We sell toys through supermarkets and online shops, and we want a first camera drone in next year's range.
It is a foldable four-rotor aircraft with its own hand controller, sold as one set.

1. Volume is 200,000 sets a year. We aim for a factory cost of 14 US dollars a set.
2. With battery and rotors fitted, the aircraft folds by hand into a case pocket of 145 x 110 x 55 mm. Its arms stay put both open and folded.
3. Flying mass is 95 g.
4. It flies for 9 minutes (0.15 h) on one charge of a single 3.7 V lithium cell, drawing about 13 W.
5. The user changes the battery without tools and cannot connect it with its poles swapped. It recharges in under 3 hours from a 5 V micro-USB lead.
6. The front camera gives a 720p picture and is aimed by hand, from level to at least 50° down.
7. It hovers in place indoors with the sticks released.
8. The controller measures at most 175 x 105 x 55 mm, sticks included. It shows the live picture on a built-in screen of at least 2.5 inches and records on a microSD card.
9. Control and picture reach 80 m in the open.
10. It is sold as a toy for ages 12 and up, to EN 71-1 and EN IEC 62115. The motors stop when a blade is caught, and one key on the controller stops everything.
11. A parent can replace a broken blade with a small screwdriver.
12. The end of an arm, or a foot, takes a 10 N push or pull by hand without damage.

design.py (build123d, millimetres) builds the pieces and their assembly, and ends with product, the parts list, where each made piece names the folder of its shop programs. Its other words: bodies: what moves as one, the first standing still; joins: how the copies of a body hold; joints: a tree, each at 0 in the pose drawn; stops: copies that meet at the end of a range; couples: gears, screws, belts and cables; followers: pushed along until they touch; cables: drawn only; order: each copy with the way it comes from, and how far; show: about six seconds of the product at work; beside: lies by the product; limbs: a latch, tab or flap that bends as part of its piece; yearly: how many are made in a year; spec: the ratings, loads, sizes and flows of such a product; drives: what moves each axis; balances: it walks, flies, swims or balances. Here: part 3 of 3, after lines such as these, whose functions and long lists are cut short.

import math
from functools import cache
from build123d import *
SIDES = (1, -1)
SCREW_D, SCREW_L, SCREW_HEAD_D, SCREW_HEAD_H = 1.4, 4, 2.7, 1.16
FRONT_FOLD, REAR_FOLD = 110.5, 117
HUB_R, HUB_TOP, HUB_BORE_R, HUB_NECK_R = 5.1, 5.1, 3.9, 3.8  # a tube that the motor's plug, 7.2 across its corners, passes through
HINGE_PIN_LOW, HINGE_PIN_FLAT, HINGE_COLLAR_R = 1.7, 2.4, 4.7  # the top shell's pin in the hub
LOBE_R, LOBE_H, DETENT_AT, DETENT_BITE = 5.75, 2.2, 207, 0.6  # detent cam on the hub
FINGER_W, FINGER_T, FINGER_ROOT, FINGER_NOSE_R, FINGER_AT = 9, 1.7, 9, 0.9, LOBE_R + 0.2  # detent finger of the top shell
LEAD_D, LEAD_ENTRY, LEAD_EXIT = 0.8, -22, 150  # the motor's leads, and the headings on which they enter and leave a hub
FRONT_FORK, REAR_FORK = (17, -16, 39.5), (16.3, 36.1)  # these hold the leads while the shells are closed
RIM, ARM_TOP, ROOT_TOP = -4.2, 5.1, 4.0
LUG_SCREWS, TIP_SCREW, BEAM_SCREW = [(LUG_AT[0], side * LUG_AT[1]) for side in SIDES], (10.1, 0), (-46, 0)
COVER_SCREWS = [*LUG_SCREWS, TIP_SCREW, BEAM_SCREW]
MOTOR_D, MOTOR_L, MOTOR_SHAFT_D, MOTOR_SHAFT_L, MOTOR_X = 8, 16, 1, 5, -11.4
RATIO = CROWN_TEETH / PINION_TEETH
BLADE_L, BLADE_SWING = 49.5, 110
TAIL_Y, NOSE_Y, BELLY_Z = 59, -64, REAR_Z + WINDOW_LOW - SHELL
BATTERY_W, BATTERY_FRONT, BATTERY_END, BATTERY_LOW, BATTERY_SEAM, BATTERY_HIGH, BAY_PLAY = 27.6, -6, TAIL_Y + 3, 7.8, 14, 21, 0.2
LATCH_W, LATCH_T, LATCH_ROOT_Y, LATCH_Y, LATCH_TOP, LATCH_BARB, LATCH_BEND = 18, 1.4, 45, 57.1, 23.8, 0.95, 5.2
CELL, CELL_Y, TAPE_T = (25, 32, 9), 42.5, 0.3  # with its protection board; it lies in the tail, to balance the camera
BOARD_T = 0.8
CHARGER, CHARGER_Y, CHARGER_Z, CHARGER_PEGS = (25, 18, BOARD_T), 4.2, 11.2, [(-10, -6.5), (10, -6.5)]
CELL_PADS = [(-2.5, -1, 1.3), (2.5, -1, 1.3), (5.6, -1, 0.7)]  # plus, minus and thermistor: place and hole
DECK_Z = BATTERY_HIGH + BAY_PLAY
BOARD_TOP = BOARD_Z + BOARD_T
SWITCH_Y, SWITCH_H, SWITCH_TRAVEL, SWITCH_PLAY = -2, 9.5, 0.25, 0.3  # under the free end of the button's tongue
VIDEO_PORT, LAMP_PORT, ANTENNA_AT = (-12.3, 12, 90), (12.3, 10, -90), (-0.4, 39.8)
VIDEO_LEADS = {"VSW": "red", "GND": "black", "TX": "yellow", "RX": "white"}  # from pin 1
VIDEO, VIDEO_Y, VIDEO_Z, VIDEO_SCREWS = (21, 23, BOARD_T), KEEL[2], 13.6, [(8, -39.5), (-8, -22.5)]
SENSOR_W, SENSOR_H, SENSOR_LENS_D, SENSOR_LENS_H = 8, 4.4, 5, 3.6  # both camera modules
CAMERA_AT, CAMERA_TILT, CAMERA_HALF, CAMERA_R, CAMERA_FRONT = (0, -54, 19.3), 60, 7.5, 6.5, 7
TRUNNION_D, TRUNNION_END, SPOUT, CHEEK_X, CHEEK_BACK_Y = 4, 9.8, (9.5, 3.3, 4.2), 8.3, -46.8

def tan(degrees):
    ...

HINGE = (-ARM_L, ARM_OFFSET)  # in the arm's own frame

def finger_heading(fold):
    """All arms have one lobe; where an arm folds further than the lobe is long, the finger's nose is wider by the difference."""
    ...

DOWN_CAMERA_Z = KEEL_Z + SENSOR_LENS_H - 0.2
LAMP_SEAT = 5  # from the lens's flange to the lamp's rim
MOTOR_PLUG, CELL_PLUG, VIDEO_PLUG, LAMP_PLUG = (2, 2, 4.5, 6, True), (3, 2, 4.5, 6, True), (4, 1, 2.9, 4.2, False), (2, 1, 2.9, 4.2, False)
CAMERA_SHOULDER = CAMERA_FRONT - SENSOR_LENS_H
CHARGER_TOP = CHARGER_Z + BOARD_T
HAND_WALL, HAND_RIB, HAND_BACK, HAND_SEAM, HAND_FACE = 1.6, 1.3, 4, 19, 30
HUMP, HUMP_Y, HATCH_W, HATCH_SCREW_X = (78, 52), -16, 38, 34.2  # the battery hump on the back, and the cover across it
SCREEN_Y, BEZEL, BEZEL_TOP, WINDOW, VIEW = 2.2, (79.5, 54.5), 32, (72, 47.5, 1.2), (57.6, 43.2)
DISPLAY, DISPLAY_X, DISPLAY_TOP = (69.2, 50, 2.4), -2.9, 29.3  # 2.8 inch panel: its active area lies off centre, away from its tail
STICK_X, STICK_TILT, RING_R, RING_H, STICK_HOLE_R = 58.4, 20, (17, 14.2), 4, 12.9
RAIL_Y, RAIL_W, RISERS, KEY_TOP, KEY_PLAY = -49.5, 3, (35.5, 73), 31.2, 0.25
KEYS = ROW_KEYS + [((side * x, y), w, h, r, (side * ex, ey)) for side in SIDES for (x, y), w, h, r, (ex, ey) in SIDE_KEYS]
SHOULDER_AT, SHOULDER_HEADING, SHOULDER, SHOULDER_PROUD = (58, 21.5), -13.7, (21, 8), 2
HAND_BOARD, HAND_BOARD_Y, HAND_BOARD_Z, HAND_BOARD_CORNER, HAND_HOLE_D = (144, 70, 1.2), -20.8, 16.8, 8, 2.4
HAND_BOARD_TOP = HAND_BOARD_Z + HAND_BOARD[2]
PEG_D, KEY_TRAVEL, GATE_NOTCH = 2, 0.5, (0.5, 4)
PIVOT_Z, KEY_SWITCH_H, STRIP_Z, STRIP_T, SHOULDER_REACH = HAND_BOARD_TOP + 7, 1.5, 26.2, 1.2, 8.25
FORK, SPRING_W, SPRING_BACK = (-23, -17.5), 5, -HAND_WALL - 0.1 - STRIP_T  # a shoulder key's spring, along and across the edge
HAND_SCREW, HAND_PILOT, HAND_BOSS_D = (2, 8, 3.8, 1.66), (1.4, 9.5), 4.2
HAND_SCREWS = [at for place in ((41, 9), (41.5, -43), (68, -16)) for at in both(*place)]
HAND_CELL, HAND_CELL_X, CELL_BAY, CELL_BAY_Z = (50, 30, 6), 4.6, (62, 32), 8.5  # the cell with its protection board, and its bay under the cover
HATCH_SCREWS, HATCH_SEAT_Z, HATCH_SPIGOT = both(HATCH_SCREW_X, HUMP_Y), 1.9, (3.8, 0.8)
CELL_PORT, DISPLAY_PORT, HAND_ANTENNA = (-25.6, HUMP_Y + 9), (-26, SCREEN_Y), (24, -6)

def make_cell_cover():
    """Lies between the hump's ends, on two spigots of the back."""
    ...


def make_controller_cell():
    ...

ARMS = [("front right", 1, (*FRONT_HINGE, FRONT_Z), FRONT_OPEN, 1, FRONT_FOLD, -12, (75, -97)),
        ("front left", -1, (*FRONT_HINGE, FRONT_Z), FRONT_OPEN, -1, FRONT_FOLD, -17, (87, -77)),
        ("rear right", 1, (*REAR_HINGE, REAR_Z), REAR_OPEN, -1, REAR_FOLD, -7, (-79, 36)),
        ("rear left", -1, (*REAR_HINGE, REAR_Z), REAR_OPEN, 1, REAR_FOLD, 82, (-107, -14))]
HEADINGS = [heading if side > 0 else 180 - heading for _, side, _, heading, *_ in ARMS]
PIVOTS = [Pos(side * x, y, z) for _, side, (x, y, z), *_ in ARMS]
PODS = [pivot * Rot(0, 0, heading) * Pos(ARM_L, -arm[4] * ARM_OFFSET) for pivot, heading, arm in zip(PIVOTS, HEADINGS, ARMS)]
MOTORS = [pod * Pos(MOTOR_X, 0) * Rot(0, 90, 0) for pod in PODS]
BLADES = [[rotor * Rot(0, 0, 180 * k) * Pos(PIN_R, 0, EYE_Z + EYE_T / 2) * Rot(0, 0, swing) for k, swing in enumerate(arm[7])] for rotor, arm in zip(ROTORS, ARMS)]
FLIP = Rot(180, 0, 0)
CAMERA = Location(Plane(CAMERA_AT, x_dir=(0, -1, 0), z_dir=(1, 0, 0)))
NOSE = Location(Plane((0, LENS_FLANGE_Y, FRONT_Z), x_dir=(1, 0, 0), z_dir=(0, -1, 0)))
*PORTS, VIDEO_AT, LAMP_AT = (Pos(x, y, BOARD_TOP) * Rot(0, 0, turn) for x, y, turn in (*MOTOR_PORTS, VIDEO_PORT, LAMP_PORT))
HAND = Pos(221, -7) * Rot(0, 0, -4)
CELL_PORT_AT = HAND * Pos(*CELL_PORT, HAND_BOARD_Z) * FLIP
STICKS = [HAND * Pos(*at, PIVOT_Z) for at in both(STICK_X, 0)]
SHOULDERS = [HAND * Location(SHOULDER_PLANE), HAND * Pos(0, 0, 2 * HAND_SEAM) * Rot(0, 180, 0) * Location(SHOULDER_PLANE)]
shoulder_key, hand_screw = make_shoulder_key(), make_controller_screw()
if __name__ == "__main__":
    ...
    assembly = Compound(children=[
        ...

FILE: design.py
        HAND * Pos(HAND_CELL_X, HUMP_Y, CELL_BAY_Z - TAPE_T) * FLIP * make_controller_cell(),  # Controller cell-1
        HAND * make_cell_cover(),  # Cell cover-1
        *[HAND * Pos(*at, HATCH_SEAT_Z) * FLIP * hand_screw for at in HATCH_SCREWS],  # Cell cover screw
        *[HAND * Pos(*at, HAND_BOARD_Z - HAND_RIB) * FLIP * hand_screw for at in HAND_SCREWS],  # Controller screw
    ])


# ---------------------------------------------------------------- the product

GREY, BLACK = "#d2d2d4 plastic", "#1c1c1e plastic"
UP, DOWN = [0, 0, 1], [0, 0, -1]
ARM_COPIES = ["Arm A-1", "Arm B-1", "Arm B-2", "Arm A-2"]
COVER_COPIES = ["Front arm cover-1", "Front arm cover-2", "Rear arm cover-1", "Rear arm cover-2"]
BLADE_COPIES = [[f"Rotor blade {hand}-{n}" for n in numbers] for hand, numbers in (("A", (1, 2)), ("B", (1, 2)), ("B", (3, 4)), ("A", (3, 4)))]


def copies(name, last, first=1):
    return [f"{name}-{n}" for n in range(first, last + 1)]


def spot(place, *at):
    return [round(v, 3) for v in (place * Pos(*at)).position]


def way(place, *direction):
    return [round(v, 4) for v in (place * Pos(*direction)).position - place.position]


def made(folder, material="ABS", finish=GREY, **more):
    return {"folder": folder, "material": material, "finish": finish, **more}


def bought(name, material, finish, grams, **more):
    return {"bought": name, "material": material, "finish": finish, "grams": grams, **more}


SCREW = {"bought": f"TAPPING {SCREW_D}x{SCREW_L}", "finish": "nickel"}
MOTOR = "coreless brushed motor 8 x 16, shaft 1, 3.7 V, 2 A, 60000 rpm unloaded, 0.5 ohm, with suppression varistor"
SWITCH = "tactile switch 6 x 6 x 9.5, through-hole, 1.6 N"
BUSH = bought("flanged sintered bronze bush 1.5 x 3.2 x 2, oil-filled", "sintered bronze", "bronze", 0.09)
CAMERA_MODULE = bought("camera module 8 x 8, 720p, 2.8 V, on a flat cable", "LCP and glass", "black plastic", 0.45)
TAPE = bought("double-sided foam tape 18 x 24 x 0.3", "foam", "white foam", 0.05)
STICK = "two-axis thumb stick 16 x 16, self-centring, 2 x 10 kohm, lever 4 with a flat"
pieces = {
    "Lower shell": made("lower_shell"), "Top shell": made("top_shell", set=True), "Battery tray": made("tray"),
    "Light window": made("light_window", "PC", "#1b2f9a plastic"), "Nose lens": made("nose_lens", "PC", "clear"),
    "Arm A": made("arm_a"), "Arm B": made("arm_b"), "Front arm cover": made("front_cover"), "Rear arm cover": made("rear_cover"),
    "Pinion": made("pinion", "PA6", "white plastic"), "Crown gear": made("crown_gear", "acetal (POM)", "white plastic"),
    "Rotor shaft": made("rotor_shaft", "stainless steel 304", "steel"),
    "Rotor hub": made("rotor_hub", finish=BLACK), "Hub cap": made("hub_cap", finish=BLACK),
    "Rotor blade A": made("blade_a", "PP", BLACK), "Rotor blade B": made("blade_b", "PP", BLACK),
    "Camera housing": made("camera_half"), "Camera clamp": made("camera_clamp"),
    "Battery case": made("battery_case"), "Battery lid": made("battery_lid"),
    "Contact blade": made("contact_blade", "brass C260", "nickel"),
    "Flight board": made("flight_board", "FR4", "green"), "Charge board": made("charge_board", "FR4", "green"),
    "Motor can": bought(MOTOR, "steel, nickel plated", "nickel", 3.6), "Motor shaft": bought(MOTOR, "stainless steel", "steel", 0.11),
    "Upper bush": BUSH, "Lower bush": BUSH,
    "Battery cell": bought("lithium polymer pouch cell 902530, 3.7 V, 0.6 Ah, 20C, with protection board and thermistor", "foil pouch, lithium polymer",
                           "silver foil", 13.5),
    "Cell tape": TAPE, "Motor tape": bought("double-sided foam tape 4 x 3 x 0.3", "foam", "white foam", 0.002),
    "Battery receptacle": bought("blade battery receptacle, 2 poles, 5 mm pitch, 10 A, spring contacts", "PA6", "black plastic", 0.6),
    "Power switch": bought(SWITCH, "PA6", "black plastic", 0.25), "Switch button": bought(SWITCH, "acetal (POM)", "grey plastic", 0.09),
    "Motor socket": bought("JST PH header B2B-PH-K, 2 A", "PA6", "white plastic", 0.12), "Motor plug": bought("JST PH plug PHR-2, 2 A", "PA6", "white plastic", 0.1),
    "Video socket": bought("JST SH header BM04B-SRSS, 1 A", "PA6", "white plastic", 0.08), "Video plug": bought("JST SH plug SHR-04V, 1 A", "PA6", "white plastic", 0.05),
    "Lamp socket": bought("JST SH header BM02B-SRSS, 1 A", "PA6", "white plastic", 0.05), "Lamp plug": bought("JST SH plug SHR-02V, 1 A", "PA6", "white plastic", 0.03),
    "Video module": bought("Wi-Fi video transmitter module 21 x 23, 2.4 GHz, two camera inputs, MJPEG at 720p and 320 x 240, 3.7 V 0.7 W", "FR4", "#17418f plastic", 1.6),
    "Front camera": CAMERA_MODULE, "Downward camera": CAMERA_MODULE,
    "Camera pad": bought("self-adhesive foam pad 7 x 7 x 3", "foam", "black foam", 0.01),
    "Friction ring": {"bought": "ORING 4x1", "material": "rubber NBR", "finish": "black rubber"},
    "Nose lamp": {"bought": "LED 3", "finish": "clear"},
    **{f"{name} screw": SCREW for name in ("Shell", "Tray", "Board", "Video", "Clamp", "Cover", "Hub")},
}

controller = {
    "Controller front": made("controller_front", finish=BLACK), "Controller back": made("controller_back", finish=BLACK),
    "Key strip": made("key_strip", finish=BLACK), "Shoulder key": made("shoulder_key", finish=BLACK),
    "Stick dome": made("stick_dome", finish=BLACK), "Stick knob": made("stick_knob", finish=BLACK),
    "Screen window": made("screen_window", "PC", "clear"), "Controller board": made("controller_board", "FR4", "green"),
    "Display": bought("TFT display 2.8 inch, 320 x 240, SPI, 3.3 V 0.25 W, with adhesive frame and flat cable", "glass", "#2a2622 plastic", 14),
    "Stick module": bought(STICK, "steel and PA6", "steel", 4), "Stick lever": bought(STICK, "acetal (POM)", "black plastic", 0.5),
    "Controller cell": bought("lithium polymer pouch cell 603048, 3.7 V, 0.9 Ah, with protection board and thermistor", "foil pouch, lithium polymer", "silver foil", 18),
    "Controller tape": TAPE, "Cell cover": made("cell_cover", finish=BLACK),
    "Cell socket": bought("JST PH header B3B-PH-K, 2 A", "PA6", "white plastic", 0.16), "Cell plug": bought("JST PH plug PHR-3, 2 A", "PA6", "white plastic", 0.13),
    **{name: {"bought": f"TAPPING {HAND_SCREW[0]}x{HAND_SCREW[1]}", "finish": "nickel"} for name in ("Controller screw", "Cell cover screw")},
}
PAIRED = ("Shoulder key", "Stick dome", "Stick knob", "Stick module", "Stick lever", "Cell cover screw")
beside = [copy for name in controller for copy in copies(name, len(HAND_SCREWS) if name == "Controller screw" else 1 + (name in PAIRED))]

bodies = {"frame": ["Lower shell-1"],
          "camera": [*copies("Camera housing", 2), "Front camera-1", *copies("Friction ring", 2)],
          "battery": ["Battery case-1", "Battery lid-1", "Cell tape-1", "Battery cell-1", "Charge board-1", "Battery receptacle-1"],
          "switch button": ["Switch button-1"]}
# The cartridge is welded by ultrasound
joins = [["Top shell-1", "Light window-1", "stake"], ["Nose lamp-1", "Nose lens-1", "glue"], ["Camera pad-1", "Downward camera-1", "glue"],
         ["Camera housing-1", "Camera housing-2", "glue"],
         ["Battery lid-1", "Battery case-1", "weld"], ["Cell tape-1", "Battery case-1", "glue"], ["Battery cell-1", "Cell tape-1", "glue"],
         ["Battery receptacle-1", "Charge board-1", "solder"],
         *[[part, "Flight board-1", "solder"] for part in (*copies("Contact blade", 2), *copies("Motor socket", 4), "Power switch-1", "Video socket-1", "Lamp socket-1")],
         *[[f"Motor plug-{n}", f"Motor socket-{n}", "press"] for n in (1, 2, 3, 4)], ["Video plug-1", "Video socket-1", "press"],
         ["Lamp plug-1", "Lamp socket-1", "press"]]
joints = [{"name": "camera tilt", "type": "hinge", "on": "frame", "moves": "camera", "at": CAMERA_AT, "axis": [1, 0, 0], "range": [0, CAMERA_TILT],
           "holds_by": ["Friction ring-1", "Lower shell-1"]},
          {"name": "battery", "type": "slide", "on": "frame", "moves": "battery", "at": [0, TAIL_Y, BATTERY_SEAM], "axis": [0, 1, 0], "range": [0, 70], "comes_out": True,
           "after": {"battery latch": LATCH_BEND}, "holds_by": ["battery latch", "Top shell-1"]},
          {"name": "power switch", "type": "slide", "on": "frame", "moves": "switch button", "at": [0, SWITCH_Y, BOARD_TOP + SWITCH_H], "axis": DOWN,
           "range": [0, SWITCH_TRAVEL], "holds_by": ["Switch button-1", "Power switch-1"]}]
limbs = [{"name": "battery latch", "of": "Battery lid-1",
          "box": [[-LATCH_W / 2 - 0.3, LATCH_ROOT_Y + 0.6, LATCH_TOP - LATCH_T - 0.2], [LATCH_W / 2 + 0.3, BATTERY_END + 1, LATCH_TOP + 2]],
          "at": [0, LATCH_ROOT_Y, LATCH_TOP - LATCH_T / 2], "axis": [-1, 0, 0], "range": [0, LATCH_BEND]}]
followers = []
stops = [{"joint": "camera tilt", "at": 0, "between": ["Camera housing-1", "Lower shell-1"]},
         {"joint": "camera tilt", "at": CAMERA_TILT, "between": ["Camera housing-1", "Camera clamp-1"]},
         {"joint": "battery", "at": 0, "between": ["Battery case-1", "Lower shell-1"]}]
couples, drives, arm_steps = [], [], []

# Stowed, each hub stands askew to its arm and both blades lie back along the arm: the aircraft is then 86 across its pods and 96 across its blades
STOWED = {1: (115, (84, -105)), -1: (65, (105, -84))}


def stowed(k):
    name, _, _, _, hand, _, hub_heading, swings = ARMS[k]
    turn = HEADINGS[k] + STOWED[hand][0] - hub_heading
    return {f"{name} rotor": round(-hand * ((turn + 180) % 360 - 180), 1), **{f"{name} blade {n}": to - swing for n, to, swing in zip((1, 2), STOWED[hand][1], swings)}}


for k, (name, side, _, _, hand, fold, _, swings) in enumerate(ARMS):
    n, arm, cover, pod, pivot = k + 1, ARM_COPIES[k], COVER_COPIES[k], PODS[k], PIVOTS[k]
    cover_screws = copies("Cover screw", n * len(COVER_SCREWS), k * len(COVER_SCREWS) + 1)
    bodies[f"{name} arm"] = [arm, cover, *cover_screws, f"Motor can-{n}", f"Motor tape-{n}", f"Upper bush-{n}", f"Lower bush-{n}"]
    bodies[f"{name} motor"] = [f"Motor shaft-{n}", f"Pinion-{n}"]
    bodies[f"{name} rotor"] = [f"Rotor shaft-{n}", f"Crown gear-{n}", f"Rotor hub-{n}", f"Hub cap-{n}", f"Hub screw-{n}"]
    joins += [[f"Upper bush-{n}", arm, "press"], [f"Lower bush-{n}", cover, "press"], [f"Motor can-{n}", arm, "press"], [f"Motor tape-{n}", cover, "glue"],
              [f"Pinion-{n}", f"Motor shaft-{n}", "press"],
              [f"Crown gear-{n}", f"Rotor shaft-{n}", "press"], [f"Rotor hub-{n}", f"Rotor shaft-{n}", "press"]]
    # a front arm's leg passes the rear arm only when that is folded
    first = {**stowed(k), **({**stowed(k + 2), f"{ARMS[k + 2][0]} fold": REAR_FOLD} if k < 2 else {})}
    joints += [{"name": f"{name} fold", "type": "hinge", "on": "frame", "moves": f"{name} arm", "at": spot(pivot), "axis": [0, 0, hand], "range": [0, fold],
                "after": first, "lifted": True, "holds_by": [f"{name} detent", arm]},
               {"name": f"{name} rotor", "type": "hinge", "on": f"{name} arm", "moves": f"{name} rotor", "at": spot(pod), "axis": [0, 0, -hand]},
               {"name": f"{name} motor", "type": "hinge", "on": f"{name} arm", "moves": f"{name} motor", "at": spot(MOTORS[k]), "axis": way(pod, -hand, 0, 0)}]
    for j, (swing, place) in enumerate(zip(swings, BLADES[k])):
        bodies[f"{name} blade {j + 1}"] = [BLADE_COPIES[k][j]]
        joints.append({"name": f"{name} blade {j + 1}", "type": "hinge", "on": f"{name} rotor", "moves": f"{name} blade {j + 1}", "at": spot(place), "axis": UP,
                       "range": [-BLADE_SWING - swing, BLADE_SWING - swing], "after": {f"{name} blade {2 - j}": -swings[1 - j]}, "holds_by": "load"})
    stops += [{"joint": f"{name} fold", "at": end, "between": [arm, "Lower shell-1"]} for end in (0, fold)]
    finger = pivot * Rot(0, 0, HEADINGS[k] + hand * finger_heading(fold))
    corners = [spot(finger, x, y, 0) for x in (LOBE_R - DETENT_BITE - 0.13, FINGER_AT + FINGER_T + 0.2) for y in (-FINGER_W / 2 - 0.2, FINGER_W / 2 + 0.2)]
    z = pivot.position.Z
    limbs.append({"name": f"{name} detent", "of": "Top shell-1",
                  "box": [[*(f(c[i] for c in corners) for i in (0, 1)), z + dz] for f, dz in ((min, RIM), (max, FINGER_ROOT - 0.1))],
                  "at": spot(finger, FINGER_AT + FINGER_T / 2, 0, FINGER_ROOT), "axis": way(finger, 0, -1, 0), "range": [0, 3.4]})
    followers.append({"joint": f"{name} detent", "between": [f"{name} detent", arm], "toward": -1})
    couples.append({"follows": f"{name} motor", "drive": f"{name} rotor", "ratio": RATIO, "between": [f"Pinion-{n}", f"Crown gear-{n}"]})
    # 0.65 mN m lasting and 0.92 at most from the motor, times 5.33, less a tenth in the gears; 8,450 rpm on a full cell
    drives.append({"joint": f"{name} rotor", "by": [f"Motor can-{n}", f"Motor shaft-{n}"], "rated": 0.0031, "peak": 0.0044, "speed": 50700, "brake": False})
    arm_steps += [{"group": f"gear {n}", "steps": [{"put": [f"Rotor shaft-{n}"]}, {"put": [f"Crown gear-{n}"], "from": UP, "travel": 12}]},
                  {"group": f"motor {n}", "steps": [{"put": [f"Motor can-{n}", f"Motor shaft-{n}"]}, {"put": [f"Pinion-{n}"], "from": way(pod, 1, 0, 0), "travel": 6}]},
                  {"group": f"cover {n}", "steps": [{"put": [cover]}, {"put": [f"Lower bush-{n}", f"Motor tape-{n}"], "from": UP, "travel": 6}]},
                  {"group": f"arm {n}", "steps": [{"put": [arm]}, {"put": [f"Upper bush-{n}"], "from": DOWN, "travel": 12},
                                                  {"put": [f"@gear {n}"], "from": DOWN, "travel": 16},
                                                  {"put": [f"@motor {n}"], "from": DOWN, "travel": 12}, {"put": [f"@cover {n}"], "from": DOWN, "travel": 8},
                                                  {"put": cover_screws, "from": DOWN, "travel": 8}]}]

joins += [["Screen window-1", "Controller front-1", "glue"], ["Display-1", "Controller front-1", "glue"], ["Key strip-1", "Controller front-1", "glue"],
          ["Controller tape-1", "Controller back-1", "glue"], ["Controller cell-1", "Controller tape-1", "glue"],
          ["Cell socket-1", "Controller board-1", "solder"], ["Cell plug-1", "Cell socket-1", "press"]]
for n, (name, place) in enumerate(zip(("right stick", "left stick"), STICKS), 1):
    bodies[name] = [f"Stick lever-{n}", f"Stick dome-{n}", f"Stick knob-{n}"]
    joins += [[f"Stick module-{n}", "Controller board-1", "solder"], [f"Stick dome-{n}", f"Stick lever-{n}", "press"], [f"Stick knob-{n}", f"Stick dome-{n}", "glue"]]
    joints.append({"name": name, "type": "ball", "on": "frame", "moves": name, "at": spot(place), "axis": UP, "range": [-STICK_TILT, STICK_TILT],
                   "holds_by": [f"Stick lever-{n}", f"Stick module-{n}"]})
for n, (at, w, h, _, end) in enumerate(KEYS, 1):  # each key bends on its arm, from the rail or a riser
    along_arm = (Vector(*at) - Vector(*end)).normalized()
    root = Vector(*end, STRIP_Z + STRIP_T / 2) + along_arm * (RAIL_W / 2 + 0.3)
    box = [[f(at[i] + side * (size / 2 + 0.3), tuple(root)[i]) for i, size in enumerate((w, h))] + [z]
           for f, side, z in ((min, -1, HAND_BOARD_TOP), (max, 1, KEY_TOP + 2))]
    limbs.append({"name": f"key {n}", "of": "Key strip-1", "box": box, "at": spot(HAND, *root), "axis": way(HAND, -along_arm.Y, along_arm.X, 0),
                  "range": [0, round(math.degrees(KEY_TRAVEL / math.dist(at, (root.X, root.Y))), 1)]})
for n, place in enumerate(SHOULDERS, 1):
    limbs.append({"name": f"shoulder key {n}", "of": f"Shoulder key-{n}", "box": [[FORK[1] + 0.3, -6, -SHOULDER_REACH - 1], [13, 6, SHOULDER_PROUD + 1]],
                  "at": spot(place, FORK[1], 0, SPRING_BACK + STRIP_T / 2), "axis": way(place, 0, 1, 0), "range": [0, round(math.degrees(KEY_TRAVEL / -FORK[1]), 1)]})

order = [
    *arm_steps,
    {"group": "camera", "steps": [{"put": ["Camera housing-1"]}, {"put": ["Front camera-1"], "from": [-1, 0, 0], "travel": 12},
                                  {"put": ["Camera housing-2"], "from": [-1, 0, 0], "travel": 10},
                                  {"put": ["Friction ring-1"], "from": [1, 0, 0], "travel": 5}, {"put": ["Friction ring-2"], "from": [-1, 0, 0], "travel": 5}]},
    {"group": "lens", "steps": [{"put": ["Nose lens-1"]}, {"put": ["Nose lamp-1"], "from": [0, 1, 0], "travel": 8}]},
    {"group": "flight board", "steps": [{"put": ["Flight board-1"]}, {"put": [*copies("Motor socket", 4), "Video socket-1", "Lamp socket-1"], "from": UP, "travel": 6},
                                        {"put": ["Power switch-1", "Switch button-1"], "from": UP, "travel": 12},
                                        {"put": copies("Contact blade", 2), "from": DOWN, "travel": 4}]},
    {"group": "top", "steps": [{"put": ["Top shell-1"]}, {"put": ["Light window-1"], "from": DOWN, "travel": 36}]},
    {"group": "charger", "steps": [{"put": ["Charge board-1"]}, {"put": ["Battery receptacle-1"], "from": UP, "travel": 5}]},
    {"group": "battery", "steps": [{"put": ["Battery case-1"]},
                                   *[{"put": [part], "from": UP, "travel": 15} for part in ("Cell tape-1", "Battery cell-1", "@charger", "Battery lid-1")]]},
    {"put": ["Lower shell-1"]},
    *[{"put": parts, "from": UP, "travel": 40} for parts in (
        ["Downward camera-1"], ["Camera pad-1"], ["Video module-1"], copies("Video screw", 2), ["@camera"], ["Camera clamp-1"], copies("Clamp screw", 2), ["@lens"],
        ["Battery tray-1"], copies("Tray screw", 2), ["@flight board"], copies("Board screw", 2), ["@arm 3"], ["@arm 4"], ["@arm 1"], ["@arm 2"],
        [*copies("Motor plug", 4), "Video plug-1", "Lamp plug-1"], ["@top"])],
    {"put": copies("Shell screw", 6), "from": DOWN, "travel": 40},
    *[{"put": parts, "from": UP, "travel": 15} for parts in (copies("Rotor hub", 4), copies("Rotor blade A", 4) + copies("Rotor blade B", 4),
                                                             copies("Hub cap", 4), copies("Hub screw", 4))],
    {"put": ["@battery"], "from": [0, 1, 0], "travel": 70},
    {"group": "controller board", "steps": [{"put": ["Controller board-1"]},
                                            *[{"put": [f"Stick module-{n}", f"Stick lever-{n}"], "from": UP, "travel": 8} for n in (1, 2)],
                                            {"put": ["Cell socket-1"], "from": DOWN, "travel": 4}]},
    {"group": "controller front", "steps": [{"put": ["Controller front-1"]}, {"put": ["Screen window-1"], "from": UP, "travel": 5},
                                            {"put": ["Display-1"], "from": DOWN, "travel": 15},
                                            {"put": ["Key strip-1"], "from": DOWN, "travel": 16}]},
    {"group": "controller", "steps": [{"put": ["Controller back-1"]},
                                      *[{"put": parts, "from": UP, "travel": 28}
                                        for parts in (["@controller board"], copies("Shoulder key", 2), copies("Stick dome", 2), ["@controller front"])],
                                      *[{"put": parts, "from": DOWN, "travel": 26}
                                        for parts in (copies("Controller screw", len(HAND_SCREWS)), ["Cell plug-1"], ["Controller tape-1"], ["Controller cell-1"],
                                                      ["Cell cover-1"], copies("Cell cover screw", 2))],
                                      {"put": copies("Stick knob", 2), "from": UP, "travel": 6}]},
    {"put": ["@controller"], "from": UP, "travel": 50},
]

# Electrics
# VBAT: 3.7 V from the cell, through the keyed cartridge's receptacle and the two contact blades; 3.6 A hovering, 8.3 A with all four motors at their limit.
# 3V0: regulator on the flight board, 60 mA, for controller, inertial sensor, barometer and radio. 5 V at the cartridge's USB socket charges the cell at 0.3 A.
# Motors: each has a low-side MOSFET, a flywheel diode and a 20 milliohm shunt on the flight board, and two leads through the arm and its hollow hub to a keyed plug.
#   The processor reads each shunt, holds the mean current to 2 A, and stops the motors within 0.1 s if a blocked rotor draws its 6 A pulses.
#   Pin 1 of every plug is plus: red (and blue) on the clockwise rotors' motors; white (and black), on the opposite terminal, on the others.
#   There are no brakes or encoders: the gyro closes the loop.
# Video module: 3.7 V, 0.2 A and a serial link by one four-way lead; a flat cable to each camera. Nose lamp: 10 mA by a two-way lead.
# Power button: wakes the flight board's processor. Stop: the key on the hand controller drops all four gates, which have pull-downs.
#   Stop, current limit and low-voltage landing are the firmware's work, which is not part of this design.
cables = []


def cable(d, finish, *through):
    cables.append({"d": d, "finish": finish, "through": [list(point) for point in through]})


def laid(body, d, *corners):
    """The way of a lead that runs straight from corner to corner, and takes each on a radius of three diameters."""
    ends = [Vector(corner) for corner in corners]
    runs = [(b - a).normalized() for a, b in zip(ends, ends[1:])]
    points = [(ends[0], runs[0])]
    for corner, u, v in zip(ends[1:], runs, runs[1:]):
        reach = 3 * d * tan(u.get_angle(v) / 2)
        points += [(corner - u * reach, u), (corner + (v - u).normalized() * (math.hypot(3 * d, reach) - 3 * d), u + v), (corner + v * reach, v)]
    return [(body, spot(Pos(at)), way(Pos(), *run.normalized())) for at, run in (*points, (ends[-1], runs[-1]))]


def pin(place, kind, k):
    """Where the lead of pin k + 1 leaves a plug."""
    ways, pitch, _, height, _ = kind
    return spot(place, (k - (ways - 1) / 2) * pitch, 0, height + 1.2)


for k, (name, side, _, _, hand, *_) in enumerate(ARMS):
    pod, arm = PODS[k], f"{name} arm"
    notch, out = pod * Pos(HINGE[0], hand * HINGE[1]) * Rot(0, 0, hand * LEAD_ENTRY), PIVOTS[k] * Rot(0, 0, HEADINGS[k] + hand * LEAD_EXIT)
    for n, (lead, colour) in enumerate(zip(SIDES, ("red", "blue") if hand > 0 else ("white", "black"))):
        back, gap, end = way(pod, -1, 0, 0), lead * LEAD_D / 2, pin(PORTS[k], MOTOR_PLUG, n)
        in_arm = [(arm, spot(pod, MOTOR_X - MOTOR_L + 0.4, 1.6 * lead * hand, -0.5), back), (arm, spot(pod, BEAM_SCREW[0], 2.8 * lead * hand, -1), back),
                  (arm, spot(notch, 9, gap * hand, -1.3), way(notch, -1, 0, 0)), (arm, spot(notch, HUB_BORE_R, gap * hand, -1.3), way(notch, -1, 0, 0))]
        in_hub = [spot(out, 3.1, -gap * hand, z) for z in (HINGE_PIN_LOW + 0.6, HUB_TOP + 1.6)]
        if k < 2:
            x, y, z = FRONT_FORK
            to_plug = [*[(side * (x + 0.85 * gap - 0.2 * dy), y + dy, z + 1 + gap / 2) for dy in (-2, 2)], (*end[:2], z - 1 + n)]
        else:
            x, y = REAR_FORK
            to_plug = [*[(side * x, y - gap, DECK_Z + dz) for dz in (-2, 2)], (side * x, y - gap - 3.5, end[2] + 3 + n), (*end[:2], end[2] + 3 + n)]
        cable(LEAD_D, f"{colour} pvc", *in_arm, *laid("frame", LEAD_D, *in_hub, *to_plug, end))

VIDEO_TOP = VIDEO_Z + BOARD_T
for k, colour in enumerate(VIDEO_LEADS.values()):  # supply and serial link of the video module
    step = k - 1.5
    cable(0.6, f"{colour} pvc", ("frame", pin(VIDEO_AT, VIDEO_PLUG, k), UP), ("frame", [-6 + 0.7 * step, 5, 39], [0.3, -1, 0]),
          ("frame", [-4 + 0.7 * step, -15, 30], [0, -0.2, -1]), ("frame", [step, VIDEO_Y + 9.5, VIDEO_TOP + 2.4], DOWN))
for k, (lead, colour) in enumerate(zip(SIDES, ("red", "black"))):  # nose lamp
    cable(0.6, f"{colour} pvc", ("frame", pin(LAMP_AT, LAMP_PLUG, k), UP), ("frame", [6 + 0.4 * lead, 3, 39], [-0.3, -1, 0]),
          ("frame", [3 + 0.4 * lead, -30, 37], [0, -1, 0]), ("frame", spot(NOSE, 1.27 * lead, 0, -LAMP_SEAT - 4), [0, -1, 0]))
# flat cables, 6 wide: the front camera's leaves by the spout, with a loop for the tilt
cable(0.2, "amber polyimide", ("camera", spot(CAMERA, CAMERA_SHOULDER - SENSOR_H, 0, 0), [0, 1, 0]), ("camera", spot(CAMERA, -SPOUT[0], 0, 0), [0, 1, 0]),
      ("frame", [0, -37, 25], [0, 1, 0]),
      ("frame", [0, -33, 19.5], [0, -0.3, -1]), ("frame", [0, VIDEO_Y - 7.5, VIDEO_TOP + 0.7], [0, -1, 0]))
cable(0.2, "amber polyimide", ("frame", [0, VIDEO_Y + SENSOR_W / 2, DOWN_CAMERA_Z + SENSOR_H - 0.3], [0, 1, 0]), ("frame", [5, VIDEO_Y + 13.5, VIDEO_Z], UP),
      ("frame", [8, VIDEO_Y + 6, VIDEO_TOP + 0.7], [0, -1, 0]))
cable(0.6, "white pvc", ("frame", [*ANTENNA_AT, BOARD_TOP], UP), ("frame", [5, 47, 35], [0, 1, 0]), ("frame", [-11, 53, 34], [-1, 0, 0]))  # quarter-wave wire antenna
for (x, y, hole), colour in zip(CELL_PADS, ("red", "black", "white")):  # the cell's leads and its thermistor's
    d, pad, z = hole - 0.1, (x, CHARGER_Y + y), CHARGER_TOP + 4
    cable(d, f"{colour} silicone", *laid("battery", d, (x, CELL_Y - CELL[1] / 2, z), (*pad, z), (*pad, CHARGER_TOP)))
# Controller: its own 3.7 V cell on a keyed plug, charged by USB. The power key turns the 3.3 V regulator on and the processor holds it on; off, it draws under 10 uA.
#   The Wi-Fi module shows the 320 x 240 live view, writes stills and video to the card, and reads keys and sticks; the 2.4 GHz transmitter has a bus of its own.
for k, colour in enumerate(("red", "black", "white")):  # plus, minus and thermistor
    x, y, z = CELL_PORT[0] + (k - 1) * CELL_PLUG[1], HUMP_Y - 12 + k, 5
    corners = [spot(HAND, *at, z) for at in ((HAND_CELL_X - HAND_CELL[0] / 2, y), (x, y), (x, CELL_PORT[1]))]
    cable(0.9, f"{colour} silicone", *laid("frame", 0.9, *corners, pin(CELL_PORT_AT, CELL_PLUG, k)))
# the display's tail, 90 long, is plugged in with the front held off, and folds under the panel as the case closes
tail, under = DISPLAY_X - DISPLAY[0] / 2, DISPLAY_TOP - DISPLAY[2]
cable(0.2, "amber polyimide", *[("frame", spot(HAND, x, SCREEN_Y, z), way(HAND, dx, 0, dz)) for x, z, dx, dz in (
    (tail + 0.5, under, 1, -0.6), (tail + 5, under - 1, 1, 0), (1, under - 1, 1, 0), (2.6, under - 2.6, 0, -1), (1, under - 4.2, -1, 0), (tail + 3, under - 4.2, -1, 0),
    (tail + 1, under - 6.2, 0, -1), (tail + 3, HAND_BOARD_TOP + 0.8, 1, 0), (DISPLAY_PORT[0] - 3.5, HAND_BOARD_TOP + 0.8, 1, 0))])
cable(0.6, "white pvc", ("frame", spot(HAND, *HAND_ANTENNA, HAND_BOARD_TOP), UP), ("frame", spot(HAND, HAND_ANTENNA[0], 0, 22), way(HAND, 0, 1, 0)),
      ("frame", spot(HAND, HAND_ANTENNA[0], 23, 22), way(HAND, 0, 1, 0)))  # wire antenna

SPIN = 1440
product = {
    "name": "E88air folding camera quadcopter drone (toy) with its hand controller",
    "yearly": 200000,
    "pieces": pieces | controller, "beside": beside, "bodies": bodies, "joins": joins, "joints": joints, "stops": stops, "couples": couples,
    "limbs": limbs, "followers": followers, "drives": drives, "cables": cables, "order": order, "balances": True,
    "show": [{"light": True, "seconds": 0.2},
             {"move": {"camera tilt": CAMERA_TILT, "left stick.tilt": STICK_TILT,
                       **{f"{arm[0]} blade {j + 1}": -swing for arm in ARMS for j, swing in enumerate(arm[7])}}, "seconds": 0.6},
             {"move": {"right stick.lean": STICK_TILT, **{f"{arm[0]} rotor": SPIN for arm in ARMS}}, "seconds": 2.4, "steady": True},
             {"move": {"left stick.tilt": 0, "right stick.lean": 0, "camera tilt": 0,
                       **{joint: to + SPIN * joint.endswith("rotor") for k in range(4) for joint, to in stowed(k).items()}}, "seconds": 0.7},
             *[{"move": {f"{arm[0]} fold": arm[5] * shut for arm in arms}, "seconds": 0.7}
               for arms, shut in ((ARMS[2:], 1), (ARMS[:2], 1), (ARMS[:2], 0), (ARMS[2:], 0))]],
    # the ratings are the aircraft's; the hand controller beside it weighs about 150 g more
    "spec": {"grams": 95, "volts": 3.7, "watts": 13, "run_hours": 0.15, "use": "toy"},
}
